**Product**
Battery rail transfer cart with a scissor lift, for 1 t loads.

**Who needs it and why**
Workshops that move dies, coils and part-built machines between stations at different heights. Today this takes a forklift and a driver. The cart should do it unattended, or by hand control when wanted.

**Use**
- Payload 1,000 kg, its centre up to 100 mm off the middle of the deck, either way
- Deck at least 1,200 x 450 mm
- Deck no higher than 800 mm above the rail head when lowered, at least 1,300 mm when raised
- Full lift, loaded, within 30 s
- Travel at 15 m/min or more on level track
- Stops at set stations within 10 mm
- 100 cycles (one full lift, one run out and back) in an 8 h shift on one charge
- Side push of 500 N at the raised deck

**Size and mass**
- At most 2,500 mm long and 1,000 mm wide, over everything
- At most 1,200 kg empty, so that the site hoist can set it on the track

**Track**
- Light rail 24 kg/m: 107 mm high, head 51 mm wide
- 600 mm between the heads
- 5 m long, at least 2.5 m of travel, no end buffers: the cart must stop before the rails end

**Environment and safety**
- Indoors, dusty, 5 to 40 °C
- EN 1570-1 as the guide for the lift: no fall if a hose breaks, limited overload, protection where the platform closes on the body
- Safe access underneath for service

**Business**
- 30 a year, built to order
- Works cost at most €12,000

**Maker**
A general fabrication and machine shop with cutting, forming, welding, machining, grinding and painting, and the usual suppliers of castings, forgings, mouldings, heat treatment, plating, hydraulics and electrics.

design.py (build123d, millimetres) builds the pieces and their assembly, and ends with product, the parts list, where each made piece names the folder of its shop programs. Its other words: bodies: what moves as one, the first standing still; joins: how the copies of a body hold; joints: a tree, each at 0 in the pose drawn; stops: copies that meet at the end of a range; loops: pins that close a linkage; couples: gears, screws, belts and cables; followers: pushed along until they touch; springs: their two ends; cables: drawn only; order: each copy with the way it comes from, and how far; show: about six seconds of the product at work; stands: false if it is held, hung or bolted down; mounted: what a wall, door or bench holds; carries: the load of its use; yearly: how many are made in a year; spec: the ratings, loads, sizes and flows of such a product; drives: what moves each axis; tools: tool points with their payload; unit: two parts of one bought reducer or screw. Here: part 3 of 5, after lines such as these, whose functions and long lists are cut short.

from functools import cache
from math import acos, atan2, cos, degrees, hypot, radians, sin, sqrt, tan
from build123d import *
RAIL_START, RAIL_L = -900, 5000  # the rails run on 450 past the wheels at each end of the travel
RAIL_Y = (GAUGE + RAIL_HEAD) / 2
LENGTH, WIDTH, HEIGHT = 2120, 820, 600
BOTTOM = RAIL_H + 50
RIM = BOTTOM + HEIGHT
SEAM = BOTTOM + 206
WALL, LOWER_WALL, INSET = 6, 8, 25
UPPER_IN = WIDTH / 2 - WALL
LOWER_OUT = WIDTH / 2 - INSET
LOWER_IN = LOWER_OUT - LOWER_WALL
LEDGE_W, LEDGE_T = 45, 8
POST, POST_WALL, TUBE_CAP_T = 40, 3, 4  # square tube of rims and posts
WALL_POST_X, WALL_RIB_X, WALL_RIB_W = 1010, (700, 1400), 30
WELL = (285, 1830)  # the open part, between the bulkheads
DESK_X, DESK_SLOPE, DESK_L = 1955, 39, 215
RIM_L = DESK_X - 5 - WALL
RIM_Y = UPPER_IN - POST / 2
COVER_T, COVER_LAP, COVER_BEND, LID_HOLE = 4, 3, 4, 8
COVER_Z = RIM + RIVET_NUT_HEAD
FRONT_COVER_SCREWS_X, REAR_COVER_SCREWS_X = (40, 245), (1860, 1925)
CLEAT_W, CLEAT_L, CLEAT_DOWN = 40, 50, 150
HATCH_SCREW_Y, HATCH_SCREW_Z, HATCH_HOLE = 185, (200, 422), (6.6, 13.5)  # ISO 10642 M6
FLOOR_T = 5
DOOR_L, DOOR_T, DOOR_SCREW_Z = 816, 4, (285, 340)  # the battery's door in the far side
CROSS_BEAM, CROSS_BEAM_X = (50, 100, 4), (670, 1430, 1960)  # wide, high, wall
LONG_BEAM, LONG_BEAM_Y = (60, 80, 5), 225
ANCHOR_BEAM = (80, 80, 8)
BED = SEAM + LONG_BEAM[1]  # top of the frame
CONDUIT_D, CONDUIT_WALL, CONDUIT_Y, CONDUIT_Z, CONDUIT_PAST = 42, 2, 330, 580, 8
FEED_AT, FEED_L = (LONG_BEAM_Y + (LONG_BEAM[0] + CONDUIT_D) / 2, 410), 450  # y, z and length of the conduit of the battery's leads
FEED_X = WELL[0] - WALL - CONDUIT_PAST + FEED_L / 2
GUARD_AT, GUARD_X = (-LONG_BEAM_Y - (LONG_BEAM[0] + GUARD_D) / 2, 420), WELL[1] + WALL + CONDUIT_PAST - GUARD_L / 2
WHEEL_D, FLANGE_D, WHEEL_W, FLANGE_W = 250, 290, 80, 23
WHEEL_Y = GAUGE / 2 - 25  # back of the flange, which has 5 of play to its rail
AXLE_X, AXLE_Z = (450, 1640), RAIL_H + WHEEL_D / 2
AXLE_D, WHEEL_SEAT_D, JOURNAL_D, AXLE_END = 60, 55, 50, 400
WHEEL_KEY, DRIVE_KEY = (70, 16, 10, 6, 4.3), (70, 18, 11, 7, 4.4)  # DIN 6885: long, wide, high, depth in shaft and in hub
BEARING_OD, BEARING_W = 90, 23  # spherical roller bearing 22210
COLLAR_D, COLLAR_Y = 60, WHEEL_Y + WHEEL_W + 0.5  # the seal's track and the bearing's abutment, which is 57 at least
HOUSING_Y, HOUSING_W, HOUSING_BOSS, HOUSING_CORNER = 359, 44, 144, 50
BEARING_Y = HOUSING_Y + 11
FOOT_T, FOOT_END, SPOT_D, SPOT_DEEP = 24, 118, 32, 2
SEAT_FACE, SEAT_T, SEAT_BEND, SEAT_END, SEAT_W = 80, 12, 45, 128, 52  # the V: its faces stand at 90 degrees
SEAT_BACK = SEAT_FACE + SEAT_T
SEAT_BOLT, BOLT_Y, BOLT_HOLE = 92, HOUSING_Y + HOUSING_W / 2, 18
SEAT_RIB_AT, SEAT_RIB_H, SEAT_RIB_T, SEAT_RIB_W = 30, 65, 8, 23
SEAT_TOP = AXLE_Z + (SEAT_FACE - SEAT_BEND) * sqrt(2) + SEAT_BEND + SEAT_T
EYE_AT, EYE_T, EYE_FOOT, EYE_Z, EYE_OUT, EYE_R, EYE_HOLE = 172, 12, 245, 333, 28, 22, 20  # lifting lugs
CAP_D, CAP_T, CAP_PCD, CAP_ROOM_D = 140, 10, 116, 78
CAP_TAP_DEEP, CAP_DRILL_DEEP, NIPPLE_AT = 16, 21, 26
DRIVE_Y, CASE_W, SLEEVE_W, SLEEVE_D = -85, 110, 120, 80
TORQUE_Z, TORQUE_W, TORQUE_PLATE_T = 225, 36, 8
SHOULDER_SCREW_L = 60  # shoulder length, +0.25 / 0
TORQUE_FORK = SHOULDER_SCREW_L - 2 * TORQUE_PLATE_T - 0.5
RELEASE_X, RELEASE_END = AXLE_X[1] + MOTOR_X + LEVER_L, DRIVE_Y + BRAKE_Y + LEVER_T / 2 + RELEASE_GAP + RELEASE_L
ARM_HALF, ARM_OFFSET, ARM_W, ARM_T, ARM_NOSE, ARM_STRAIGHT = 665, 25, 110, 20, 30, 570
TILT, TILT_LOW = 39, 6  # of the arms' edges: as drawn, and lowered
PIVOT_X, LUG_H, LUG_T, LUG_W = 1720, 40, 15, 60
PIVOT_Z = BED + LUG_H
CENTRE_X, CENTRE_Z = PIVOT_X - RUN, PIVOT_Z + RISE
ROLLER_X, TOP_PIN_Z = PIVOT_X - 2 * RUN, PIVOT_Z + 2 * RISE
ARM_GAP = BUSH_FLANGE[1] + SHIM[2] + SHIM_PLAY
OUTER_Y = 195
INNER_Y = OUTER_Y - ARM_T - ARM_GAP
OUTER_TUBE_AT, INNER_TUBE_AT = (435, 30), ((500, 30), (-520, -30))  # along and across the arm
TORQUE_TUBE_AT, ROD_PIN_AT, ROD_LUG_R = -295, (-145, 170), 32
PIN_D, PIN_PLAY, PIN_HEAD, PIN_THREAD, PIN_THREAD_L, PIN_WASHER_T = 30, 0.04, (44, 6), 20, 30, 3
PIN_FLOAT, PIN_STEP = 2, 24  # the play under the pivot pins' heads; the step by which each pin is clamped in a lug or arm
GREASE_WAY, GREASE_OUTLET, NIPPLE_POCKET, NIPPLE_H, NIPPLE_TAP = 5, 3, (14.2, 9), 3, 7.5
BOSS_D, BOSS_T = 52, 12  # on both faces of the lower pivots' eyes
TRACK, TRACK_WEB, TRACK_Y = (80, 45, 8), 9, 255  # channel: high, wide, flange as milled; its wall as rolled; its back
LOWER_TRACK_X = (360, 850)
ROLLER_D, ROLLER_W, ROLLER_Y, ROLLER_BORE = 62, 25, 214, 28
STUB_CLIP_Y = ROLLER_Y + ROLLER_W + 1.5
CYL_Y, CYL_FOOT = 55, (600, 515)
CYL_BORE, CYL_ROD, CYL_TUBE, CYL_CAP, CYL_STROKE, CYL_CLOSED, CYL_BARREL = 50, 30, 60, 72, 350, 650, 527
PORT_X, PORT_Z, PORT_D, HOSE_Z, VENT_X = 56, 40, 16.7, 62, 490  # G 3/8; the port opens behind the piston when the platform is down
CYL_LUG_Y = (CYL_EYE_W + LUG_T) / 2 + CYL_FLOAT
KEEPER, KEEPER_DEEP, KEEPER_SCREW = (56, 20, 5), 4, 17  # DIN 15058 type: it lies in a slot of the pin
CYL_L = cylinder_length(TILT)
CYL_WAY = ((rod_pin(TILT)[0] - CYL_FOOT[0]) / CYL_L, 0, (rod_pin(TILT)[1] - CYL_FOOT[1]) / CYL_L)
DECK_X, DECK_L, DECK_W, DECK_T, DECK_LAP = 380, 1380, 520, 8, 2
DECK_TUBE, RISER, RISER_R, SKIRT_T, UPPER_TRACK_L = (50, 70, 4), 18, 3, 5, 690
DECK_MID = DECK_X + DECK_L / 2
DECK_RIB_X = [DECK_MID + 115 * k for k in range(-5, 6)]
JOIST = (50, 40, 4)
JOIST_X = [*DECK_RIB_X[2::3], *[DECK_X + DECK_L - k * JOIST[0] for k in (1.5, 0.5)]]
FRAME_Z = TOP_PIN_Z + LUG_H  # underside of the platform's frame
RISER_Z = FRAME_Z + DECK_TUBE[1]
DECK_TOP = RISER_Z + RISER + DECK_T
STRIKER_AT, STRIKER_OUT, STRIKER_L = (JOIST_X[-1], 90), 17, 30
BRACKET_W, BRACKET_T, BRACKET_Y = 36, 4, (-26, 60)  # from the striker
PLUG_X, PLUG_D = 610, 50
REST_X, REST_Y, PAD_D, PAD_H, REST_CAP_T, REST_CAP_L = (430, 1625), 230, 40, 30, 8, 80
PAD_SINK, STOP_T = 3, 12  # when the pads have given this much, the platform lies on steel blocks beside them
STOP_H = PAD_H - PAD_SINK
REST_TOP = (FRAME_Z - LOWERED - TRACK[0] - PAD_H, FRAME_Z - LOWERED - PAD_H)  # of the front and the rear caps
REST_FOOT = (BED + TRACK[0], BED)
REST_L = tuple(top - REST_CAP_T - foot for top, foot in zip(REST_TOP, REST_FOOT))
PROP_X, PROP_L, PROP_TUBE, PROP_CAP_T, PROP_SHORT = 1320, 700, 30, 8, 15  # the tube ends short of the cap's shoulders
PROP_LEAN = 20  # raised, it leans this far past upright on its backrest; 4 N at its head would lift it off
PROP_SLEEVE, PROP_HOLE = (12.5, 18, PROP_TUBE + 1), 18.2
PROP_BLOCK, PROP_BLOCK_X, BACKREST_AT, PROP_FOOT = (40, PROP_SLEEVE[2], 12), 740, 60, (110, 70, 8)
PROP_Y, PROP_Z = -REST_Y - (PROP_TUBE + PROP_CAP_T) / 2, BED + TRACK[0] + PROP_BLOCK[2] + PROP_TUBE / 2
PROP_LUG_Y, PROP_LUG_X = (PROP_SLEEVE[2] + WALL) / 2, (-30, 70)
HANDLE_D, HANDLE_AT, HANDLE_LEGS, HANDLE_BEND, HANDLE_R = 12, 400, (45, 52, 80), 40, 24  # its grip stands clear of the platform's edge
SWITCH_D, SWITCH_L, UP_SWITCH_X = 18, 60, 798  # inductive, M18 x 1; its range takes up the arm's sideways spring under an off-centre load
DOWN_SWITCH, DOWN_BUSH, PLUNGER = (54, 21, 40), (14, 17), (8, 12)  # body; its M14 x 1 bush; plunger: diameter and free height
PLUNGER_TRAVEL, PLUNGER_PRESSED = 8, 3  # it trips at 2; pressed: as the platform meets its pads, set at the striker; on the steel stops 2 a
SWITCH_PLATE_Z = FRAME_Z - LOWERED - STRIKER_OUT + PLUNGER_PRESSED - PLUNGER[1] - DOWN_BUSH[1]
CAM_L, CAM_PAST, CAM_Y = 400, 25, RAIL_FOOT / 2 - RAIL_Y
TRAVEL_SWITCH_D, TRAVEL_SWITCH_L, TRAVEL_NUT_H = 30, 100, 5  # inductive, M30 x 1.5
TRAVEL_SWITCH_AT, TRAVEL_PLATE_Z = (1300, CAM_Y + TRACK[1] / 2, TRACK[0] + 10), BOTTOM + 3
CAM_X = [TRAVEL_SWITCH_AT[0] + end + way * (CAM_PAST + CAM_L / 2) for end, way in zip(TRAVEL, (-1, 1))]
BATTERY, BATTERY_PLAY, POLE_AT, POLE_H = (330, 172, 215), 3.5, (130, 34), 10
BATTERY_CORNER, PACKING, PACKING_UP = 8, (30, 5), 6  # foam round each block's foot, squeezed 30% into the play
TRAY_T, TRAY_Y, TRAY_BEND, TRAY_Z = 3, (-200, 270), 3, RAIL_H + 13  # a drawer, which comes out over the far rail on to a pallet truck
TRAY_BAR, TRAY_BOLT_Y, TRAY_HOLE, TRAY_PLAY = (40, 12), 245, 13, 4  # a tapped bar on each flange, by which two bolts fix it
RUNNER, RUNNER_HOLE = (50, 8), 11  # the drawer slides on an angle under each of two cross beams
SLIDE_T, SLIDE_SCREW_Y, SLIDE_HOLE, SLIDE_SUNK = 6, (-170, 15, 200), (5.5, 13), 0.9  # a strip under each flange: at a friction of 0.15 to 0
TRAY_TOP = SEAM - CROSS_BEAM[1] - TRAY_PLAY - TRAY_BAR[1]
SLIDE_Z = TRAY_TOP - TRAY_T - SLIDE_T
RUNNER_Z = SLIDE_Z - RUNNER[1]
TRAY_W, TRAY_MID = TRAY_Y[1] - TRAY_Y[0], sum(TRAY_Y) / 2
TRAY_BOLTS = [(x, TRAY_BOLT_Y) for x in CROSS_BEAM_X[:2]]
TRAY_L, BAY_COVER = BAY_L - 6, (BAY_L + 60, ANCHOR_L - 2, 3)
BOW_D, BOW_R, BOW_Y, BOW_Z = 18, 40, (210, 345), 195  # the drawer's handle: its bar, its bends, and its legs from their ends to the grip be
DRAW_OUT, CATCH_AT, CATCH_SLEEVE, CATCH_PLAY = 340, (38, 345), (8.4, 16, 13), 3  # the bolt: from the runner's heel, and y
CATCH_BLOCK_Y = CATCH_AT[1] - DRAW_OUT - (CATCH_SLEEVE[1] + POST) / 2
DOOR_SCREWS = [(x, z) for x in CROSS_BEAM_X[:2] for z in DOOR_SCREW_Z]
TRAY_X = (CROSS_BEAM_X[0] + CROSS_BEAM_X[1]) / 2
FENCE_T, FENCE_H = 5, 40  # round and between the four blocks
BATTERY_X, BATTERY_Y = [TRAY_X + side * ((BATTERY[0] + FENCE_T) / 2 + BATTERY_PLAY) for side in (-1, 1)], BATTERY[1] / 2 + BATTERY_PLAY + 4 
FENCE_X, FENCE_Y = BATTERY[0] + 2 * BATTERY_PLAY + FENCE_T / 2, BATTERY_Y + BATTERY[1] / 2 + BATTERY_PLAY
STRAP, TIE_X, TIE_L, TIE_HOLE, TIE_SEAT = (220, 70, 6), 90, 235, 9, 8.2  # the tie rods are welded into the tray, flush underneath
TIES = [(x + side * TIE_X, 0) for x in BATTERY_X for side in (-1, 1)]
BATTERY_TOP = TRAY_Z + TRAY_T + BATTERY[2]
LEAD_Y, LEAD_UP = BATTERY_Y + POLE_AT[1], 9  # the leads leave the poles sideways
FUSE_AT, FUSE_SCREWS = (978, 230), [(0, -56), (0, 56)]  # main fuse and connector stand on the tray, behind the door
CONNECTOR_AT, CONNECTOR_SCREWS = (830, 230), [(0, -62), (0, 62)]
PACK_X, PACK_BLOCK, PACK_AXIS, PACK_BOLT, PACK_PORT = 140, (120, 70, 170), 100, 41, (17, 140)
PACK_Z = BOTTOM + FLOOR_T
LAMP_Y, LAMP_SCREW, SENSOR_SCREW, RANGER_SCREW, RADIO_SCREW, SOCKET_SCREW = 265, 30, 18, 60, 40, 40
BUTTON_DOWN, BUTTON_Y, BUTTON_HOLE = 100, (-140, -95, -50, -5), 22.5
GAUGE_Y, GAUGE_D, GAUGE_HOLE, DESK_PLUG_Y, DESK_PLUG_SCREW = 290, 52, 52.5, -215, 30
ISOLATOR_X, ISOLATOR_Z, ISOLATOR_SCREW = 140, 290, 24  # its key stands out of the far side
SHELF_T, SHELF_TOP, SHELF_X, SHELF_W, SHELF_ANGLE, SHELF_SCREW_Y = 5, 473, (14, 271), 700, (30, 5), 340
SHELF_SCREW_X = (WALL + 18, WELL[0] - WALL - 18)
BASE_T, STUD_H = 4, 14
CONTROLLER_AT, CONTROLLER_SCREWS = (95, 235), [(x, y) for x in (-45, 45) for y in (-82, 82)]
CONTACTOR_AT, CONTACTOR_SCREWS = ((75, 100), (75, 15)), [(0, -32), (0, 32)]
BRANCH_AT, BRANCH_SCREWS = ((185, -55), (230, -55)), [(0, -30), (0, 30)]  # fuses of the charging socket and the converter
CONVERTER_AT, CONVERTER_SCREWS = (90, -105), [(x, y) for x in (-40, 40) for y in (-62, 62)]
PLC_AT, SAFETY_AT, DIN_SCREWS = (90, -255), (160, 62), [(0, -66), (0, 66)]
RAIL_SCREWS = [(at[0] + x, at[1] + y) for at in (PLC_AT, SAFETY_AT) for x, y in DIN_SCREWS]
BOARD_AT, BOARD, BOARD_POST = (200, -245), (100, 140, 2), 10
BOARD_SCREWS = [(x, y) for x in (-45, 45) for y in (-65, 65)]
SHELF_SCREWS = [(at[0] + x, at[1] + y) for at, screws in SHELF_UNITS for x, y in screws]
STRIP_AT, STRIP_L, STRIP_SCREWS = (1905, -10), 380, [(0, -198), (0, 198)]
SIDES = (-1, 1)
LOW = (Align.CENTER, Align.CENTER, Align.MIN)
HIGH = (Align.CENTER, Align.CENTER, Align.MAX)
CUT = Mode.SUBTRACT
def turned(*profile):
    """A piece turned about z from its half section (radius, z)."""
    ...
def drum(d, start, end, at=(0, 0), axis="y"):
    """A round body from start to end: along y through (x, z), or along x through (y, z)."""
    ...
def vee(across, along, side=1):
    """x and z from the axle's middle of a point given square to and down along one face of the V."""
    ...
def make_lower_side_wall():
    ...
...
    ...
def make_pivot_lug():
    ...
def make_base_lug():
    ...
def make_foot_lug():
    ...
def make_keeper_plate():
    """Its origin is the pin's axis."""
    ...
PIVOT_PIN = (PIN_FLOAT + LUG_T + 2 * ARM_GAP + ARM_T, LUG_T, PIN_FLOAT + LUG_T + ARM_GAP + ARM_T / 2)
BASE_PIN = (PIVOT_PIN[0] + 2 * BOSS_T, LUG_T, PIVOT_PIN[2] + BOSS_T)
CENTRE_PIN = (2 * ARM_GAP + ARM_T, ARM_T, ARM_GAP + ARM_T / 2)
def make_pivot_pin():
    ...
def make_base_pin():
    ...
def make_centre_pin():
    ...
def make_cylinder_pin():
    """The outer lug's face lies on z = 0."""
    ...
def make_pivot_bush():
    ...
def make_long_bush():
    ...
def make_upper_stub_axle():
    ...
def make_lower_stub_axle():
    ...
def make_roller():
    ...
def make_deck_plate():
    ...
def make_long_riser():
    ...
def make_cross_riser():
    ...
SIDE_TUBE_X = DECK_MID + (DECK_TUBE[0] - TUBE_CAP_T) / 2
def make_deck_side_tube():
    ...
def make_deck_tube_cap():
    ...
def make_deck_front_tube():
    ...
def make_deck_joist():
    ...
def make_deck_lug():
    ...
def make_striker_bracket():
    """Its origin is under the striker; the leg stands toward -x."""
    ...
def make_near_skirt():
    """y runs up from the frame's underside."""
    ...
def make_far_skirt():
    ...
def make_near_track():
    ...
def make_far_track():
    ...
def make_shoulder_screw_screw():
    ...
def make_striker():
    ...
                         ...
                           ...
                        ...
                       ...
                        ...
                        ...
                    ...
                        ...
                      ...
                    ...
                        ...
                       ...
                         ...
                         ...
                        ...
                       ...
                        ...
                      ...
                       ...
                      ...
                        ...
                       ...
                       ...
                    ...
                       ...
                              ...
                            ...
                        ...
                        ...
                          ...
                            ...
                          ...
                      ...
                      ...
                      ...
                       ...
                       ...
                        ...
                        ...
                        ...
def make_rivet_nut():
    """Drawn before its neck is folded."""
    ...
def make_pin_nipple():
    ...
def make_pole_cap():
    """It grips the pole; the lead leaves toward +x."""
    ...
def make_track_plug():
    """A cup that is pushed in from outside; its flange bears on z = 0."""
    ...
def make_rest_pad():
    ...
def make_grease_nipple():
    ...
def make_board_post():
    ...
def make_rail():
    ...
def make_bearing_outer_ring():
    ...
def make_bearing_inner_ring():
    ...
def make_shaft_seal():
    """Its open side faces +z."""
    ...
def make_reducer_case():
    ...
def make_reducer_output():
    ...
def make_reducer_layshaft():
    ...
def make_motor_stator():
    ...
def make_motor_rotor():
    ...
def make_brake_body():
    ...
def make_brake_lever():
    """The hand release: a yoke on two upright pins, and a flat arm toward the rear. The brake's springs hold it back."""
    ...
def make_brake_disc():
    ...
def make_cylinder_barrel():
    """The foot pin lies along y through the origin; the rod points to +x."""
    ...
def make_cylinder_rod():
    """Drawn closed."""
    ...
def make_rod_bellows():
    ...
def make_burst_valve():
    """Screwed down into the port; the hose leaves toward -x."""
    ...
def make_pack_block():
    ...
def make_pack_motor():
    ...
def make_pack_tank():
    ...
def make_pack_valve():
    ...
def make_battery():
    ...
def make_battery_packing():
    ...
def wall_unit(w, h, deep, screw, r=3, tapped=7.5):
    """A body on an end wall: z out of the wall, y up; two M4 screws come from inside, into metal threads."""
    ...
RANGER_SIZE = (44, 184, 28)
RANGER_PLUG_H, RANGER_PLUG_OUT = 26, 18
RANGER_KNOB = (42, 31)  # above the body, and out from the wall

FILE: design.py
def make_rangefinder_plug():
    top = RANGER_SIZE[1] / 2
    with BuildPart() as part:
        add(drum(26, top, top + RANGER_PLUG_H - 8, (0, RANGER_PLUG_OUT)))
        add(drum(16, top, top + RANGER_PLUG_H, (0, RANGER_PLUG_OUT)))
        add(drum(7, top + 4, top + RANGER_KNOB[0], (0, RANGER_KNOB[1])))  # its locking lever
        add(drum(15, -5, 5, (top + RANGER_KNOB[0], RANGER_KNOB[1]), "x"))
    return part.part


def make_radio_receiver():
    with BuildPart() as part:
        add(wall_unit(70, 110, 40, RADIO_SCREW, 8))
        add(drum(10, 55, 125, (0, 25)))  # aerial
    return part.part


def make_charging_socket():
    with BuildPart() as part:
        add(wall_unit(60, 100, 10, SOCKET_SCREW))
        with BuildSketch(Plane.XY.offset(10)):
            RectangleRounded(56, 92, 8)
        extrude(amount=55)
        with BuildSketch(Plane.XY.offset(65)):
            RectangleRounded(60, 96, 8)
        extrude(amount=7)  # the sprung lid over its contacts, drawn shut
        add(drum(10, -18, 18, (48, 64), "x"))  # the lid's hinge
    return part.part


ISOLATOR_STUD, ISOLATOR_DEEP, DEEP_TAP = 18, 45, 10


def make_isolator():
    """It stands behind the wall; the key reaches through."""
    with BuildPart() as part:
        add(wall_unit(62, 62, ISOLATOR_DEEP, ISOLATOR_SCREW, 6, DEEP_TAP))
        Cylinder(13, 20, align=HIGH)
        Box(8, 24, 40, align=HIGH)
        with Locations(*[(side * ISOLATOR_STUD, 0, ISOLATOR_DEEP) for side in SIDES]):
            Cylinder(4, STUD_H, align=LOW)
    return part.part


def shelf_unit(size, screws, studs):
    """A body on a base with screw holes, and its terminal studs."""
    with BuildPart() as part:
        Box(size[0], 2 * max(y for _, y in screws) + 12, BASE_T, align=LOW)
        with Locations(*screws):
            Hole(5.5 / 2)
        with BuildSketch(Plane.XY.offset(BASE_T)):
            RectangleRounded(size[0], size[1], 4)
        extrude(amount=size[2])
        with Locations(*[(x, y, BASE_T + size[2]) for x, y in studs]):
            Cylinder(4, STUD_H, align=LOW)
    return part.part


CONTROLLER, CONTROLLER_STUDS = (110, 150, 50), {"B+": (35, -54), "B-": (35, -18), "M1": (35, 18), "M2": (35, 54), "plug": (-35, -40)}
CONTACTOR, CONTACTOR_STUDS = (56, 50, 75), {"in": (16, 8), "out": (-16, 8), "coil": (-16, -15), "aux": (0, -15)}
FUSE, FUSE_STUDS = (40, 98, 28), {"in": (0, 32), "out": (0, -32)}
BRANCH, BRANCH_STUDS = (26, 46, 22), {"in": (0, 15), "out": (0, -15)}
CONVERTER, CONVERTER_STUDS = (100, 110, 40), {"+": (20, 40), "-": (-20, 40), "out": (20, -40)}
CONNECTOR, CONNECTOR_STUDS = (56, 110, 40), {"+": (14, 40), "-": (-14, 40)}
CONNECTOR_BAY, CONNECTOR_PLUG_Y, CONNECTOR_PLUG_H = (40, 50, 25), -20, 45
PLC, SAFETY, PLC_RAIL = (100, 110, 75), (90, 22.5, 90), (35, 150, 7.5)
DESK_PLUG = (40, 90, 40)
STRIP_H, STRIP_ROW = 45, 15


def make_motor_controller(): return shelf_unit(CONTROLLER, CONTROLLER_SCREWS, CONTROLLER_STUDS.values())
def make_contactor(): return shelf_unit(CONTACTOR, CONTACTOR_SCREWS, CONTACTOR_STUDS.values())
def make_fuse_holder(): return shelf_unit(FUSE, FUSE_SCREWS, FUSE_STUDS.values())
def make_charging_fuse(): return shelf_unit(BRANCH, BRANCH_SCREWS, BRANCH_STUDS.values())
def make_converter_fuse(): return make_charging_fuse()
def make_converter(): return shelf_unit(CONVERTER, CONVERTER_SCREWS, CONVERTER_STUDS.values())


def make_battery_socket():
    with BuildPart() as part:
        add(shelf_unit(CONNECTOR, CONNECTOR_SCREWS, CONNECTOR_STUDS.values()))
        with Locations((0, CONNECTOR_PLUG_Y, BASE_T + CONNECTOR[2])):
            Box(*CONNECTOR_BAY, align=HIGH, mode=CUT)
    return part.part


def make_battery_plug():
    wide, long, _ = CONNECTOR_BAY
    with BuildPart() as part:
        with Locations((0, CONNECTOR_PLUG_Y, BASE_T + CONNECTOR[2])):
            Box(*CONNECTOR_BAY, align=HIGH)
            Box(wide + 6, long + 6, CONNECTOR_PLUG_H, align=LOW)
    return part.part


def make_desk_plug():
    return wall_unit(*DESK_PLUG, DESK_PLUG_SCREW, tapped=DEEP_TAP)


def make_din_rail():  # EN 60715, 35 x 7.5
    wide, long, high = PLC_RAIL
    with BuildPart() as part:
        Box(27, long, high, align=LOW)
        with Locations((0, 0, high)):
            Box(wide, long, 1, align=HIGH)
        with Locations((0, 0, 1)):
            Box(25, long, high, align=LOW, mode=CUT)
        with Locations(*DIN_SCREWS):
            Hole(5.5 / 2)
    return part.part


def rail_unit(size):
    wide, _, high = PLC_RAIL
    with BuildPart() as part:
        with Locations((0, 0, high - 3)):
            Box(size[0], size[1], size[2] - high + 3, align=LOW)
            Box(wide - 1.2, size[1], 3, align=LOW, mode=CUT)
        with Locations((0, 0, high)):
            Box(wide + 0.2, size[1], 1.1, align=HIGH, mode=CUT)  # its catches hook under the rail's lips
        with Locations(*[(side * (size[0] / 2 - 10), 0, size[2]) for side in SIDES]):
            Box(20, size[1], 10, align=HIGH, mode=CUT)  # the two rows of terminals
    return part.part


def make_plc(): return rail_unit(PLC)
def make_safety_relay(): return rail_unit(SAFETY)


def make_terminal_strip():
    with BuildPart() as part:
        Box(50, 2 * STRIP_SCREWS[1][1] + 12, BASE_T, align=LOW)
        with Locations(*STRIP_SCREWS):
            Hole(5.5 / 2)
        Box(50, STRIP_L, STRIP_H, align=LOW)
        with Locations((0, 0, STRIP_H)), GridLocations(0, 20, 1, 18):
            Box(14, 2, 8, align=HIGH, mode=CUT)
    return part.part


def barrel_switch(d, long):
    """Its sensing face lies on z = 0."""
    return turned((0, 0), (d / 2 - 1, 0), (d / 2, 1), (d / 2, long - 8), (6, long - 8), (6, long), (0, long))


def make_limit_switch(): return barrel_switch(SWITCH_D, SWITCH_L)
def make_travel_switch(): return barrel_switch(TRAVEL_SWITCH_D, TRAVEL_SWITCH_L)


def make_down_switch():
    """The shoulder under its bush lies on z = 0."""
    with BuildPart() as part:
        Box(*DOWN_SWITCH, align=HIGH)
        Cylinder(DOWN_BUSH[0] / 2, DOWN_BUSH[1], align=LOW)
        with Locations((0, 0, DOWN_BUSH[1])):
            Hole(PLUNGER[0] / 2 + 0.05, DOWN_BUSH[1])
    return part.part


def make_down_plunger():
    r, top = PLUNGER[0] / 2, DOWN_BUSH[1] + PLUNGER[1]
    return turned((0, PLUNGER_TRAVEL), (r, PLUNGER_TRAVEL), (r, top - 1), (r - 1, top), (0, top))


def operator(*crown):
    """The head of a 22 mm switch: the panel's face lies on z = 0."""
    return turned((0, -18), (11, -18), (11, 0), (14.5, 0), (14.5, 7), *crown)


def make_push_button(): return operator((12, 9), (11.5, 12), (0, 12))
def make_reset_button(): return make_push_button()
def make_stop_button(): return operator((10, 9), (10, 20), (20, 21), (20, 27), (14, 32), (0, 33))


def make_key_switch():
    with BuildPart() as part:
        add(operator((11, 14), (0, 14)))
        Box(18, 3, 32, align=LOW)
    return part.part


def make_override_key(): return make_key_switch()


BLOCK_DEEP, SELECTOR_DEEP = 52, 76  # one tier of contacts, and two


def make_battery_gauge():
    r = GAUGE_D / 2
    return turned((0, -BLOCK_DEEP), (r - 2, -BLOCK_DEEP), (r - 2, -25), (r, -25), (r, 0), (r + 4, 0), (r + 3, 5), (r - 2, 5), (r - 2, 3), (0, 3))


def contact_block(deep):
    with BuildPart() as part:
        with Locations((0, 0, -COVER_T)):
            Cylinder(15, 16, align=HIGH)
            Hole(11, 16)
        with Locations((0, 0, -deep)):
            Box(30, 24, deep - COVER_T - 16, align=LOW)
    return part.part


def make_contact_block(): return contact_block(BLOCK_DEEP)
def make_override_block(): return contact_block(BLOCK_DEEP)
def make_selector_block(): return contact_block(SELECTOR_DEEP)


# ---------------------------------------------------------------- places
X, Y, Z = (1, 0, 0), (0, 1, 0), (0, 0, 1)
NX, NY, NZ = (-1, 0, 0), (0, -1, 0), (0, 0, -1)


def at(origin, x=X, z=Z):
    return Location(Plane(origin, x_dir=x, z_dir=z))


def lengthwise(y, thick, x=0, z=0):
    """A plate that stands along the cart with its middle at y."""
    return at((x, y + thick / 2, z), X, NY)


def crosswise(x):
    """A plate that stands across the cart from x on."""
    return at((x, 0, 0), Y, X)


def outward(side, y, x, z):
    """On an axis across the cart, y from the middle; z points outward."""
    return at((x, side * y, z), Z, (0, side, 0))


def inward(side, y, x, z):
    return at((x, side * y, z), Z, (0, -side, 0))


def station(x, side, y):
    """At a wheel: z outward, x and y square to the two faces of the V."""
    return at((x, side * y, AXLE_Z), (-side, 0, 1), (0, side, 0))


def seat_bolts(depth):
    """On the eight housing bolts, depth from the axle, with z toward the nuts."""
    return [at((x + vee(depth, SEAT_BOLT, face)[0], side * BOLT_Y, AXLE_Z + vee(depth, SEAT_BOLT)[1]), Y, (face, 0, 1)) for x, side in WHEELS for face in SIDES]


def on_front(unit, up=0, depth=0):
    return at((depth, unit[0], unit[1] + up), NY, NX)


def on_rear(unit, up=0, depth=0):
    return at((LENGTH - depth, unit[0], unit[1] + up), Y, X)


def on_desk(down, y, out=COVER_T):
    return Pos(DESK_X, 0, COVER_Z) * Location(DESK) * Pos(down, y, out)


def on_far_side(up=0, depth=0):
    """At the isolator, inside the lower wall."""
    return at((ISOLATOR_X, LOWER_IN + depth, ISOLATOR_Z + up), X, NY)


def on_tray(point, up=0):
    return at((*point, TRAY_Z + TRAY_T + up), NY)


def on_cylinder(side):
    return at((CYL_FOOT[0], side * CYL_Y, CYL_FOOT[1]), CYL_WAY, (-CYL_WAY[2], 0, CYL_WAY[0]))


FLIP, UPRIGHT = Rot(180, 0, 0), Rot(0, 90, 0)
WHEELS = [(x, side) for x in AXLE_X for side in SIDES]
OUTER = at((CENTRE_X, 0, CENTRE_Z), (cos(radians(TILT)), 0, sin(radians(TILT))), NY)  # x up the outer arms
INNER = at((CENTRE_X, 0, CENTRE_Z), (-cos(radians(TILT)), 0, sin(radians(TILT))), Y)  # x up the inner arms
ALONG_Z = at((0, 0, 0), Z, NY)  # lays a tube along z, with its width along x
DRIVE = Pos(AXLE_X[1], DRIVE_Y, AXLE_Z)
PACK = Pos(PACK_X, 0, PACK_Z)
ROLLERS = [(side, z) for z in (PIVOT_Z, TOP_PIN_Z) for side in SIDES]
BUSHED = [(side, x, z) for x, z in ((CENTRE_X, CENTRE_Z), (PIVOT_X, TOP_PIN_Z)) for side in SIDES]  # the outer arms' eyes
LUG_OFF = (ARM_T + LUG_T) / 2 + ARM_GAP
LUG_OUT, CYL_LUG_OUT = LUG_OFF + LUG_T / 2, CYL_Y + CYL_LUG_Y + LUG_T / 2
POLES = [(x + end * POLE_AT[0], side * LEAD_Y) for x in BATTERY_X for side in SIDES for end in SIDES]
POLE_WAYS = [Y, X, NY, Y, NX, Y, Y, NY]  # in which each lead leaves
LID_SCREWS = [(x, side * RIM_Y) for x in FRONT_COVER_SCREWS_X + REAR_COVER_SCREWS_X for side in SIDES]
CYL_PINS = [*[lengthwise(0, 0, *CYL_FOOT) * Rot(0, 90 + 90 * side, 0) * Pos(0, 0, CYL_LUG_OUT) for side in SIDES],
            *[INNER * Location(ROD_PIN_AT, ROD_KEEPER_TURN) * Rot(0, 90 - 90 * side, 0) * Pos(0, 0, CYL_LUG_OUT) for side in SIDES]]
BASE_PINS = [inward(side, INNER_Y + LUG_OUT + BOSS_T + PIN_FLOAT, PIVOT_X, PIVOT_Z) for side in SIDES]
PIVOT_PINS = [inward(side, OUTER_Y + LUG_OUT + PIN_FLOAT, PIVOT_X, TOP_PIN_Z) for side in SIDES]
CENTRE_PINS = [inward(side, OUTER_Y + ARM_T / 2 + ARM_GAP, CENTRE_X, CENTRE_Z) for side in SIDES]
PIN_WASHERS = [place * Pos(0, 0, grip + clamped) for places, (grip, clamped, _) in ((BASE_PINS, BASE_PIN), (PIVOT_PINS, PIVOT_PIN), (CENTRE_PINS, CENTRE_PIN)) for place in places]
# the shims lie against the forks' cheeks, and at the centre against the inner arms and the pins' heads
SHIMS = [inward(face, face * side * arm_y + half + ARM_GAP, x, z) for arm_y, half, x, z in ((INNER_Y, ARM_T / 2 + BOSS_T, PIVOT_X, PIVOT_Z), (OUTER_Y, ARM_T / 2, PIVOT_X, TOP_PIN_Z), (OUTER_Y, ARM_T / 2, CENTRE_X, CENTRE_Z))
         for side in SIDES for face in SIDES]
RESTS = [(k, side) for k in range(2) for side in SIDES]
TORQUE_SEAT = at((CROSS_BEAM_X[2], DRIVE_Y + TORQUE_FORK / 2 + TORQUE_PLATE_T - SHOULDER_SCREW_L, TORQUE_Z), X, NY)
PROP_HINGE = Pos(PROP_X, PROP_Y, PROP_Z)
PROP_RAISED = PROP_HINGE * Rot(0, 90 + PROP_LEAN, 0)
RUNNERS = [(x - way * (CROSS_BEAM[0] / 2 + RUNNER[1]), way) for x, way in zip(CROSS_BEAM_X, (1, -1))]  # each heel, and the way that its ledge points
CATCHES = [(x + way * CATCH_AT[0], CATCH_AT[1], RUNNER_Z - CATCH_SLEEVE[2]) for x, way in RUNNERS]
DESK_PLUG_AT = on_desk(BUTTON_DOWN, DESK_PLUG_Y, 0) * FLIP
BOARD_Z = SHELF_TOP + BOARD_POST

if __name__ == "__main__":
    piece = cache(lambda make: make())

    assembly = Compound(children=[
        *[Pos(RAIL_START, side * RAIL_Y, 0) * piece(make_rail) for side in SIDES],  # Rail
        *[at((x, CAM_Y, TRACK[0] / 2), X, Y) * piece(make_track_cam) for x in CAM_X],  # Track cam
        *[Pos(sum(WELL) / 2, side * LONG_BEAM_Y, SEAM + LONG_BEAM[1] / 2) * piece(make_long_beam) for side in SIDES],  # Long beam
        *[at((x, 0, SEAM - CROSS_BEAM[1] / 2), Y) * piece(make_cross_beam) for x in CROSS_BEAM_X],  # Cross beam
        at((PIVOT_X, 0, BED - ANCHOR_BEAM[1] / 2), Y) * make_pivot_beam(),  # Pivot beam-1
        at((CYL_FOOT[0], 0, BED - ANCHOR_BEAM[1] / 2), Y) * make_cylinder_beam(),  # Cylinder beam-1
        *[at((sum(LOWER_TRACK_X) / 2, side * TRACK_Y, PIVOT_Z), X, (0, -side, 0)) * piece(make_lower_track) for side in SIDES],  # Lower track
        *[lengthwise(side * (INNER_Y + LUG_OFF + BOSS_T), LUG_T, PIVOT_X, PIVOT_Z) * piece(make_pivot_lug) for side in SIDES],  # Pivot lug
        *[lengthwise(side * (INNER_Y - LUG_OFF - BOSS_T), LUG_T, PIVOT_X, PIVOT_Z) * piece(make_base_lug) for side in SIDES],  # Base lug
        *[lengthwise(side * CYL_Y + off * CYL_LUG_Y, LUG_T, *CYL_FOOT) * piece(make_foot_lug) for side in SIDES for off in SIDES],  # Foot lug
        crosswise(WELL[0] - WALL) * make_front_bulkhead(),  # Front bulkhead-1
        crosswise(WELL[1]) * make_rear_bulkhead(),  # Rear bulkhead-1
        *[Pos(sum(WELL) / 2, side * CONDUIT_Y, CONDUIT_Z) * piece(make_conduit) for side in SIDES],  # Conduit
        Pos(FEED_X, *FEED_AT) * make_battery_conduit(),  # Battery conduit-1
        Pos(GUARD_X, *GUARD_AT) * make_switch_conduit(),  # Switch conduit-1
        Pos(0, 0, BOTTOM) * make_front_floor(),  # Front floor-1
        Pos(0, 0, SEAM) * make_rear_floor(),  # Rear floor-1
        *[at((x, 0, RUNNER_Z), (0, -way, 0)) * piece(make_tray_runner) for x, way in RUNNERS],  # Tray runner
        Pos(TRAY_X, 0, SEAM) * make_battery_cover(),  # Battery cover-1
        *[at((x, TRAY_MID, TRAY_TOP + TRAY_BAR[1] / 2), Y) * piece(make_tray_bar) for x in CROSS_BEAM_X[:2]],  # Tray bar
        Pos(TRAY_X, 0, TRAY_Z) * make_battery_tray(),  # Battery tray-1
        Pos(TRAY_X, 0, BOW_Z) * make_tray_handle(),  # Tray handle-1
        *[at((x, TRAY_MID, SLIDE_Z + SLIDE_T / 2), Y) * piece(make_slide_strip) for x in CROSS_BEAM_X[:2]],  # Slide strip
        *[Pos(x, y, SLIDE_Z + SLIDE_SUNK) * FLIP * piece(make_slide_screw) for x in CROSS_BEAM_X[:2] for y in SLIDE_SCREW_Y],  # Slide screw
        *[Pos(*point, SLIDE_Z + SLIDE_T) * FLIP * piece(make_limiter) for point in TRAY_BOLTS],  # Limiter
        *[Pos(*point) * piece(make_catch_sleeve) for point in CATCHES],  # Catch sleeve
        *[Pos(*point) * FLIP * piece(make_catch_bolt) for point in CATCHES],  # Catch bolt
        *[Pos(*point, RUNNER_Z) * FLIP * piece(make_tray_washer) for point in TRAY_BOLTS],  # Tray washer
        *[Pos(*point, RUNNER_Z - 2) * FLIP * piece(make_tray_bolt) for point in TRAY_BOLTS],  # Tray bolt
        *[Pos(TRAY_X, side * (FENCE_Y + FENCE_T / 2), TRAY_Z + TRAY_T + FENCE_H / 2) * piece(make_tray_rail) for side in SIDES],  # Tray rail
        *[at((TRAY_X + k * (FENCE_X + FENCE_T / 2), 0, TRAY_Z + TRAY_T + FENCE_H / 2), Y) * piece(make_tray_stop) for k in (-1, 0, 1)],  # Tray stop
        *[lengthwise(DRIVE_Y + side * (TORQUE_FORK + TORQUE_PLATE_T) / 2, TORQUE_PLATE_T, CROSS_BEAM_X[2], TORQUE_Z) * Rot(0, 0, 180) * piece(make_torque_plate) for side in SIDES],  # Torque plate
        *[Pos(REST_X[0], side * REST_Y, REST_FOOT[0] + REST_L[0] / 2) * UPRIGHT * piece(make_front_rest_post) for side in SIDES],  # Front rest post
        *[Pos(REST_X[1], side * REST_Y, REST_FOOT[1] + REST_L[1] / 2) * UPRIGHT * piece(make_rear_rest_post) for side in SIDES],  # Rear rest post
        *[Pos(REST_X[k], side * REST_Y, REST_TOP[k] - REST_CAP_T) * piece(make_rest_cap) for k, side in RESTS],  # Rest cap
        *[Pos(REST_X[k], side * REST_Y, REST_TOP[k]) * piece(make_rest_pad) for k, side in RESTS],  # Rest pad
        *[Pos(REST_X[k] + end * (REST_CAP_L - STOP_T) / 2, side * REST_Y, REST_TOP[k] + STOP_H / 2) * UPRIGHT * piece(make_stop_block) for k, side in RESTS for end in SIDES],  # Stop block
        *[at((x + way * (RUNNER[0] - POST / 2 - 2), TRAY_Y[0] - STOP_H / 2, RUNNER_Z + RUNNER[1] + STOP_T / 2), Y) * piece(make_stop_block) for x, way in RUNNERS],  # Stop block
        *[Pos(TRAY_X + side * (TRAY_L + STOP_H) / 2, CATCH_BLOCK_Y, RUNNER_Z - CATCH_PLAY - STOP_T / 2) * piece(make_stop_block) for side in SIDES],  # Stop block
        Pos(PROP_X + sum(PROP_LUG_X) / 2, PROP_Y + 9, BED) * make_prop_foot(),  # Prop foot-1
        *[lengthwise(PROP_Y + side * PROP_LUG_Y, WALL, PROP_X, PROP_Z) * piece(make_prop_lug) for side in SIDES],  # Prop lug
        Pos(PROP_BLOCK_X, PROP_BLOCK[1] / 2 - TRACK_Y, PROP_Z - (PROP_TUBE + PROP_BLOCK[2]) / 2) * piece(make_prop_block),  # Prop block-1
        PROP_RAISED * Pos(-BACKREST_AT, 0, (PROP_TUBE + PROP_BLOCK[2]) / 2) * piece(make_prop_block),  # Prop block-2
        PROP_HINGE * make_prop(),  # Prop-1
        PROP_HINGE * Pos(-PROP_L, 0, 0) * Rot(0, -90 - PROP_LEAN, 0) * lengthwise((PROP_TUBE + PROP_CAP_T) / 2, PROP_CAP_T) * make_prop_cap(),  # Prop cap-1
        PROP_HINGE * Pos(-HANDLE_AT, -(PROP_TUBE + HANDLE_D) / 2, -PROP_TUBE / 2) * make_prop_handle(),  # Prop handle-1
        at((PROP_X, PROP_Y - PROP_SLEEVE[2] / 2, PROP_Z), X, Y) * make_prop_sleeve(),  # Prop sleeve-1
        at((PROP_X, PROP_Y + PROP_LUG_Y + WALL / 2, PROP_Z), X, Y) * make_prop_bolt(),  # Prop bolt-1
        at((PROP_X, PROP_Y - PROP_LUG_Y - WALL / 2, PROP_Z), X, NY) * make_twelve_nut(),  # Twelve nut-1
        Pos(*STRIKER_AT, SWITCH_PLATE_Z) * Rot(0, 0, 90) * make_switch_plate(),  # Switch plate-1
        Pos(*TRAVEL_SWITCH_AT[:2], TRAVEL_PLATE_Z) * make_travel_switch_plate(),  # Travel switch plate-1
        lengthwise(-LOWER_IN - LOWER_WALL / 2, LOWER_WALL) * make_lower_side_wall(),  # Lower side wall-1
        lengthwise(LOWER_IN + LOWER_WALL / 2, LOWER_WALL) * make_far_front_wall(),  # Far front wall-1
        lengthwise(LOWER_IN + LOWER_WALL / 2, LOWER_WALL) * make_far_rear_wall(),  # Far rear wall-1
        lengthwise(LOWER_OUT + DOOR_T / 2, DOOR_T) * make_battery_door(),  # Battery door-1
        *[outward(1, LOWER_OUT + DOOR_T, x, z) * piece(make_door_screw) for x, z in DOOR_SCREWS],  # Door screw
        *[lengthwise(side * (UPPER_IN + WALL / 2), WALL) * piece(make_upper_side_wall) for side in SIDES],  # Upper side wall
        *[Pos(LENGTH / 2, side * (UPPER_IN - LEDGE_W / 2), SEAM + LEDGE_T / 2) * piece(make_ledge) for side in SIDES],  # Ledge
        *[Pos(WALL + RIM_L / 2, side * RIM_Y, RIM - POST / 2) * piece(make_rim) for side in SIDES],  # Rim
        *[Pos(WALL_POST_X, side * RIM_Y, (SEAM + LEDGE_T + RIM - POST) / 2) * UPRIGHT * piece(make_wall_post) for side in SIDES],  # Wall post
        *[Pos(x, side * (UPPER_IN - WALL_RIB_W / 2), (SEAM + LEDGE_T + RIM - POST) / 2) * UPRIGHT * piece(make_wall_rib) for side in SIDES for x in WALL_RIB_X],  # Wall rib
        *[on_desk(CLEAT_DOWN, side * RIM_Y, -WALL) * piece(make_desk_cleat) for side in SIDES],  # Desk cleat
        *[station(x, side, WIDTH / 2 - SEAT_W) * piece(make_housing_seat) for x, side in WHEELS],  # Housing seat
        *[at((x + vee(SEAT_BACK, SEAT_RIB_AT, face)[0], side * LOWER_OUT, AXLE_Z + vee(SEAT_BACK, SEAT_RIB_AT)[1]), (0, side, 0), (side, 0, -side * face)) * Pos(0, 0, -SEAT_RIB_T / 2)
          * piece(make_seat_rib) for x, side in WHEELS for face in SIDES],  # Seat rib
        *[at((x - side * SEAT_RIB_T / 2, side * LOWER_OUT, SEAT_TOP), (0, side, 0), (side, 0, 0)) * piece(make_seat_gusset) for x, side in WHEELS],  # Seat gusset
        *[at((x + (EYE_AT if x < LENGTH / 2 else -EYE_AT) - side * EYE_T / 2, side * LOWER_OUT, 0), (0, side, 0), (side, 0, 0)) * piece(make_lifting_lug) for x, side in WHEELS],  # Lifting lug
        crosswise(0) * make_front_wall(),  # Front wall-1
        crosswise(LENGTH - WALL) * make_rear_wall(),  # Rear wall-1
        *[at((1.5 * WALL - side * WALL / 2, side * (HATCH_SCREW_Y + 10), 0), (0, side, 0), (side, 0, 0)) * piece(make_hatch_strip) for side in SIDES],  # Hatch strip
        *[at((x, 0, SHELF_TOP - SHELF_T), way, NZ) * piece(make_shelf_angle) for x, way in ((WALL, Y), (WELL[0] - WALL, NY))],  # Shelf angle
        at((WALL, 0, 0), NY, NX) * make_hatch(),  # Hatch-1
        *[on_front((side * HATCH_SCREW_Y, z)) * piece(make_hatch_screw) for side in SIDES for z in HATCH_SCREW_Z],  # Hatch screw
        *[Pos(*point, RIM) * piece(make_rivet_nut) for point in LID_SCREWS],  # Rivet nut
        Pos(0, 0, COVER_Z) * make_front_cover(),  # Front cover-1
        Pos(DESK_X, 0, COVER_Z) * make_rear_cover(),  # Rear cover-1
        *[Pos(*point, COVER_Z + COVER_T) * piece(make_lid_screw) for point in LID_SCREWS],  # Lid screw
        *[on_desk(CLEAT_DOWN, side * RIM_Y) * piece(make_desk_screw) for side in SIDES],  # Desk screw
        outward(1, 0, AXLE_X[0], AXLE_Z) * make_idle_axle(),  # Idle axle-1
        outward(1, 0, AXLE_X[1], AXLE_Z) * make_drive_axle(),  # Drive axle-1
        *[outward(side, WHEEL_Y, x, AXLE_Z) * piece(make_wheel) for x, side in WHEELS],  # Wheel
        *[at((x, side * (WHEEL_Y + WHEEL_W / 2), AXLE_Z + WHEEL_SEAT_D / 2 - WHEEL_KEY[3]), Y) * piece(make_wheel_key) for x, side in WHEELS],  # Wheel key
        *[outward(side, COLLAR_Y, x, AXLE_Z) * piece(make_seal_collar) for x, side in WHEELS],  # Seal collar
        *[station(x, side, HOUSING_Y) * piece(make_corner_housing) for x, side in WHEELS],  # Corner housing
        *[station(x, side, HOUSING_Y + 1) * piece(make_shaft_seal) for x, side in WHEELS],  # Shaft seal
        *[station(x, side, BEARING_Y) * piece(make_bearing_outer_ring) for x, side in WHEELS],  # Bearing outer ring
        *[station(x, side, BEARING_Y) * piece(make_bearing_inner_ring) for x, side in WHEELS],  # Bearing inner ring
        *[station(x, side, BEARING_Y + BEARING_W) * piece(make_journal_circlip) for x, side in WHEELS],  # Journal circlip
        *[station(x, side, HOUSING_Y + HOUSING_W) * piece(make_bearing_cover) for x, side in WHEELS],  # Bearing cover
        *[station(x, side, HOUSING_Y + HOUSING_W + CAP_T) * place * piece(make_cover_bolt) for x, side in WHEELS for place in PolarLocations(CAP_PCD / 2, 4, 45)],  # Cover bolt
        *[outward(side, HOUSING_Y + HOUSING_W + CAP_T, x, AXLE_Z - NIPPLE_AT) * piece(make_grease_nipple) for x, side in WHEELS],  # Grease nipple
        *[place * piece(make_housing_washer) for place in seat_bolts(SEAT_FACE - FOOT_T + SPOT_DEEP - 3)],  # Housing washer
        *[place * FLIP * piece(make_housing_bolt) for place in seat_bolts(SEAT_FACE - FOOT_T + SPOT_DEEP - 3)],  # Housing bolt
        *[place * piece(make_housing_nut) for place in seat_bolts(SEAT_BACK)],  # Housing nut
        DRIVE * make_reducer_case(),  # Reducer case-1
        DRIVE * make_reducer_output(),  # Reducer output-1
        DRIVE * make_reducer_layshaft(),  # Reducer layshaft-1
        DRIVE * make_motor_stator(),  # Motor stator-1
        DRIVE * make_motor_rotor(),  # Motor rotor-1
        DRIVE * make_brake_body(),  # Brake body-1
        DRIVE * make_brake_disc(),  # Brake disc-1
        DRIVE * make_brake_lever(),  # Brake lever-1
        outward(1, RELEASE_END, RELEASE_X, AXLE_Z) * make_release_bolt(),  # Release bolt-1
        outward(1, LOWER_OUT, RELEASE_X, AXLE_Z) * make_release_nut(),  # Release nut-1
        at((AXLE_X[1], DRIVE_Y, AXLE_Z + AXLE_D / 2 - DRIVE_KEY[3]), Y) * make_drive_key(),  # Drive key-1
        *[outward(1, y + 0.07, AXLE_X[1], AXLE_Z) * piece(make_drive_circlip) for y in DRIVE_CLIP_Y],  # Drive circlip
        TORQUE_SEAT * FLIP * make_shoulder_screw_screw(),  # Torque bolt-1
        TORQUE_SEAT * make_torque_nut(),  # Torque nut-1
        *[INNER * Pos(0, 0, side * INNER_Y - ARM_T / 2) * piece(make_inner_arm) for side in SIDES],  # Inner arm
        *[OUTER * Pos(0, 0, -side * OUTER_Y - ARM_T / 2) * piece(make_outer_arm) for side in SIDES],  # Outer arm
        *[INNER * Pos(*point) * ALONG_Z * piece(make_inner_cross_tube) for point in INNER_TUBE_AT],  # Inner cross tube
        OUTER * Pos(*OUTER_TUBE_AT) * ALONG_Z * make_outer_cross_tube(),  # Outer cross tube-1
        INNER * Pos(TORQUE_TUBE_AT, 0) * ALONG_Z * make_torque_tube(),  # Torque tube-1
        *[INNER * Pos(0, 0, side * CYL_Y + off * CYL_LUG_Y - LUG_T / 2) * piece(make_rod_lug) for side in SIDES for off in SIDES],  # Rod lug
        *[outward(side, OUTER_Y + ARM_T / 2, ROLLER_X, PIVOT_Z) * piece(make_lower_stub_axle) for side in SIDES],  # Lower stub axle
        *[outward(side, INNER_Y + ARM_T / 2, ROLLER_X, TOP_PIN_Z) * piece(make_upper_stub_axle) for side in SIDES],  # Upper stub axle
        *[outward(side, ROLLER_Y, ROLLER_X, z) * piece(make_roller) for side, z in ROLLERS],  # Roller
        *[outward(side, ROLLER_Y, ROLLER_X, z) * piece(make_roller_bush) for side, z in ROLLERS],  # Roller bush
        *[outward(side, STUB_CLIP_Y - 1, ROLLER_X, z) * piece(make_roller_shim) for side, z in ROLLERS],  # Roller shim
        *[outward(side, STUB_CLIP_Y, ROLLER_X, z) * piece(make_small_circlip) for side, z in ROLLERS],  # Small circlip
        *[outward(face, face * side * INNER_Y + ARM_T / 2, PIVOT_X, PIVOT_Z) * piece(make_pivot_boss) for side in SIDES for face in SIDES],  # Pivot boss
        *[inward(face, face * side * INNER_Y + ARM_T / 2 + BOSS_T, PIVOT_X, PIVOT_Z) * piece(make_long_bush) for side in SIDES for face in SIDES],  # Long bush
        *[inward(face, face * side * OUTER_Y + ARM_T / 2, x, z) * piece(make_pivot_bush) for side, x, z in BUSHED for face in SIDES],  # Pivot bush
        *[place * piece(make_pivot_shim) for place in SHIMS],  # Pivot shim
        *[place * piece(make_base_pin) for place in BASE_PINS],  # Base pin
        *[place * piece(make_pivot_pin) for place in PIVOT_PINS],  # Pivot pin
        *[place * piece(make_centre_pin) for place in CENTRE_PINS],  # Centre pin
        *[place * Pos(0, 0, NIPPLE_POCKET[1] - PIN_HEAD[1]) * FLIP * piece(make_pin_nipple) for place in BASE_PINS + PIVOT_PINS + CENTRE_PINS],  # Pin nipple
        *[place * piece(make_pin_washer) for place in PIN_WASHERS],  # Pin washer
        *[place * Pos(0, 0, PIN_WASHER_T) * piece(make_pin_nut) for place in PIN_WASHERS],  # Pin nut
        *[on_cylinder(side) * piece(make_cylinder_barrel) for side in SIDES],  # Cylinder barrel
        *[on_cylinder(side) * Pos(CYL_L - CYL_CLOSED, 0, 0) * piece(make_cylinder_rod) for side in SIDES],  # Cylinder rod
        *[on_cylinder(side) * Pos(CYL_BARREL, 0, 0) * UPRIGHT * piece(make_rod_bellows) for side in SIDES],  # Rod bellows
        *[on_cylinder(side) * Pos(PORT_X, 0, PORT_Z) * piece(make_burst_valve) for side in SIDES],  # Burst valve
        *[place * piece(make_cylinder_pin) for place in CYL_PINS],  # Cylinder pin
        *[place * piece(make_keeper_plate) for place in CYL_PINS],  # Keeper plate
        *[place * Pos(*point, KEEPER[2]) * piece(make_keeper_bolt) for place in CYL_PINS for point in KEEPER_SCREWS],  # Keeper bolt
        *[Pos(SIDE_TUBE_X, side * (TRACK_Y - DECK_TUBE[0] / 2), FRAME_Z + DECK_TUBE[1] / 2) * piece(make_deck_side_tube) for side in SIDES],  # Deck side tube
        *[at((DECK_X + DECK_L, side * (TRACK_Y - DECK_TUBE[0] / 2), FRAME_Z + DECK_TUBE[1] / 2), Y, NX) * piece(make_deck_tube_cap) for side in SIDES],  # Deck tube cap
        at((DECK_X + DECK_TUBE[0] / 2, 0, FRAME_Z + DECK_TUBE[1] / 2), Y) * make_deck_front_tube(),  # Deck front tube-1
        *[at((x, 0, RISER_Z - JOIST[1] / 2), Y) * piece(make_deck_joist) for x in JOIST_X],  # Deck joist
        at((DECK_X + UPPER_TRACK_L / 2, -TRACK_Y, TOP_PIN_Z), X, Y) * make_near_track(),  # Near track-1
        at((DECK_X + UPPER_TRACK_L / 2, TRACK_Y, TOP_PIN_Z), X, NY) * make_far_track(),  # Far track-1
        lengthwise(-TRACK_Y - SKIRT_T / 2, SKIRT_T, 0, FRAME_Z) * make_near_skirt(),  # Near skirt-1
        lengthwise(TRACK_Y + SKIRT_T / 2, SKIRT_T, 0, FRAME_Z) * make_far_skirt(),  # Far skirt-1
        inward(1, TRACK_Y + SKIRT_T, PLUG_X, TOP_PIN_Z) * make_track_plug(),  # Track plug-1
        *[lengthwise(side * (OUTER_Y + LUG_OFF), LUG_T, PIVOT_X, TOP_PIN_Z) * Rot(0, 0, 180) * piece(make_pivot_lug) for side in SIDES],  # Pivot lug
        *[lengthwise(side * (OUTER_Y - LUG_OFF), LUG_T, PIVOT_X, TOP_PIN_Z) * Rot(0, 0, 180) * piece(make_deck_lug) for side in SIDES],  # Deck lug
        *[Pos(DECK_MID, side * (DECK_W - RISER) / 2, RISER_Z + RISER / 2) * piece(make_long_riser) for side in SIDES],  # Long riser
        *[at((x, 0, RISER_Z + RISER / 2), Y) * piece(make_cross_riser) for x in (DECK_X + RISER / 2, *DECK_RIB_X, DECK_X + DECK_L - RISER / 2)],  # Cross riser
        Pos(DECK_MID, 0, DECK_TOP - DECK_T) * make_deck_plate(),  # Deck plate-1
        at((*STRIKER_AT, FRAME_Z), Y) * make_striker_bracket(),  # Striker bracket-1
        Pos(*STRIKER_AT, FRAME_Z - STRIKER_OUT) * FLIP * make_striker(),  # Striker-1
        Pos(*STRIKER_AT, FRAME_Z + BRACKET_T) * make_striker_nut(),  # Striker nut-1
        outward(-1, TRACK_Y - TRACK_WEB, UP_SWITCH_X, PIVOT_Z) * make_limit_switch(),  # Limit switch-1
        outward(-1, TRACK_Y, UP_SWITCH_X, PIVOT_Z) * make_switch_nut(),  # Switch nut-1
        Pos(*STRIKER_AT, SWITCH_PLATE_Z) * make_down_switch(),  # Down switch-1
        Pos(*STRIKER_AT, SWITCH_PLATE_Z) * make_down_plunger(),  # Down plunger-1
        Pos(*STRIKER_AT, SWITCH_PLATE_Z + WALL) * make_down_switch_nut(),  # Down switch nut-1
        Pos(*TRAVEL_SWITCH_AT) * make_travel_switch(),  # Travel switch-1
        *[Pos(*TRAVEL_SWITCH_AT[:2], TRAVEL_PLATE_Z + up) * piece(make_travel_switch_nut) for up in (-TRAVEL_NUT_H, WALL)],  # Travel switch nut
        *[Pos(x, side * BATTERY_Y, TRAY_Z + TRAY_T) * Rot(0, 0, 90 - 90 * side) * piece(make_battery) for x in BATTERY_X for side in SIDES],  # Battery
        *[Pos(x, side * BATTERY_Y, TRAY_Z + TRAY_T + PACKING_UP) * piece(make_battery_packing) for x in BATTERY_X for side in SIDES],  # Battery packing
        *[at((*point, BATTERY_TOP), way) * piece(make_pole_cap) for point, way in zip(POLES, POLE_WAYS)],  # Pole cap
        *[Pos(x, 0, BATTERY_TOP) * piece(make_battery_strap) for x in BATTERY_X],  # Battery strap

        *[Pos(*point, TRAY_Z + TIE_L) * piece(make_tie_rod) for point in TIES],  # Tie rod
        *[Pos(*point, BATTERY_TOP + STRAP[2]) * piece(make_battery_nut) for point in TIES],  # Battery nut
        PACK * make_pack_block(),  # Pack block-1
        PACK * make_pack_motor(),  # Pack motor-1
        PACK * make_pack_tank(),  # Pack tank-1
        PACK * make_pack_valve(),  # Pack valve-1
        *[Pos(PACK_X + side * PACK_BOLT, 0, BOTTOM) * FLIP * piece(make_pack_bolt) for side in SIDES],  # Pack bolt
        Pos(0, 0, SHELF_TOP - SHELF_T) * make_shelf(),  # Shelf-1
        Pos(*CONTROLLER_AT, SHELF_TOP) * make_motor_controller(),  # Motor controller-1
        *[Pos(*point, SHELF_TOP) * piece(make_contactor) for point in CONTACTOR_AT],  # Contactor
        on_tray(FUSE_AT) * make_fuse_holder(),  # Fuse holder-1
        on_tray(CONNECTOR_AT) * make_battery_socket(),  # Battery socket-1
        on_tray(CONNECTOR_AT) * make_battery_plug(),  # Battery plug-1
        Pos(*BRANCH_AT[0], SHELF_TOP) * make_charging_fuse(),  # Charging fuse-1
        Pos(*BRANCH_AT[1], SHELF_TOP) * make_converter_fuse(),  # Converter fuse-1
        Pos(*CONVERTER_AT, SHELF_TOP) * make_converter(),  # Converter-1
        *[Pos(*point, SHELF_TOP) * piece(make_din_rail) for point in (PLC_AT, SAFETY_AT)],  # DIN rail
        Pos(*SAFETY_AT, SHELF_TOP) * make_safety_relay(),  # Safety relay-1
        Pos(*PLC_AT, SHELF_TOP) * make_plc(),  # PLC-1
        Pos(*BOARD_AT, BOARD_Z) * make_relay_board(),  # Relay board-1
        *[Pos(*BOARD_AT, SHELF_TOP) * Pos(*point) * piece(make_board_post) for point in BOARD_SCREWS],  # Board post
        *[Pos(*BOARD_AT, BOARD_Z + BOARD[2]) * Pos(*point) * piece(make_board_screw) for point in BOARD_SCREWS],  # Board screw
        Pos(*STRIP_AT, SEAM + FLOOR_T) * make_terminal_strip(),  # Terminal strip-1
        *[Pos(*point, SHELF_TOP + BASE_T) * piece(make_shelf_screw) for point in SHELF_SCREWS],  # Shelf screw
        *[Pos(*point, SHELF_TOP + 1) * piece(make_shelf_screw) for point in RAIL_SCREWS],  # Shelf screw
        *[Pos(x, side * SHELF_SCREW_Y, SHELF_TOP) * piece(make_shelf_screw) for x in SHELF_SCREW_X for side in SIDES],  # Shelf screw
        *[Pos(*STRIP_AT, SEAM + FLOOR_T + BASE_T) * Pos(*point) * piece(make_shelf_screw) for point in STRIP_SCREWS],  # Shelf screw
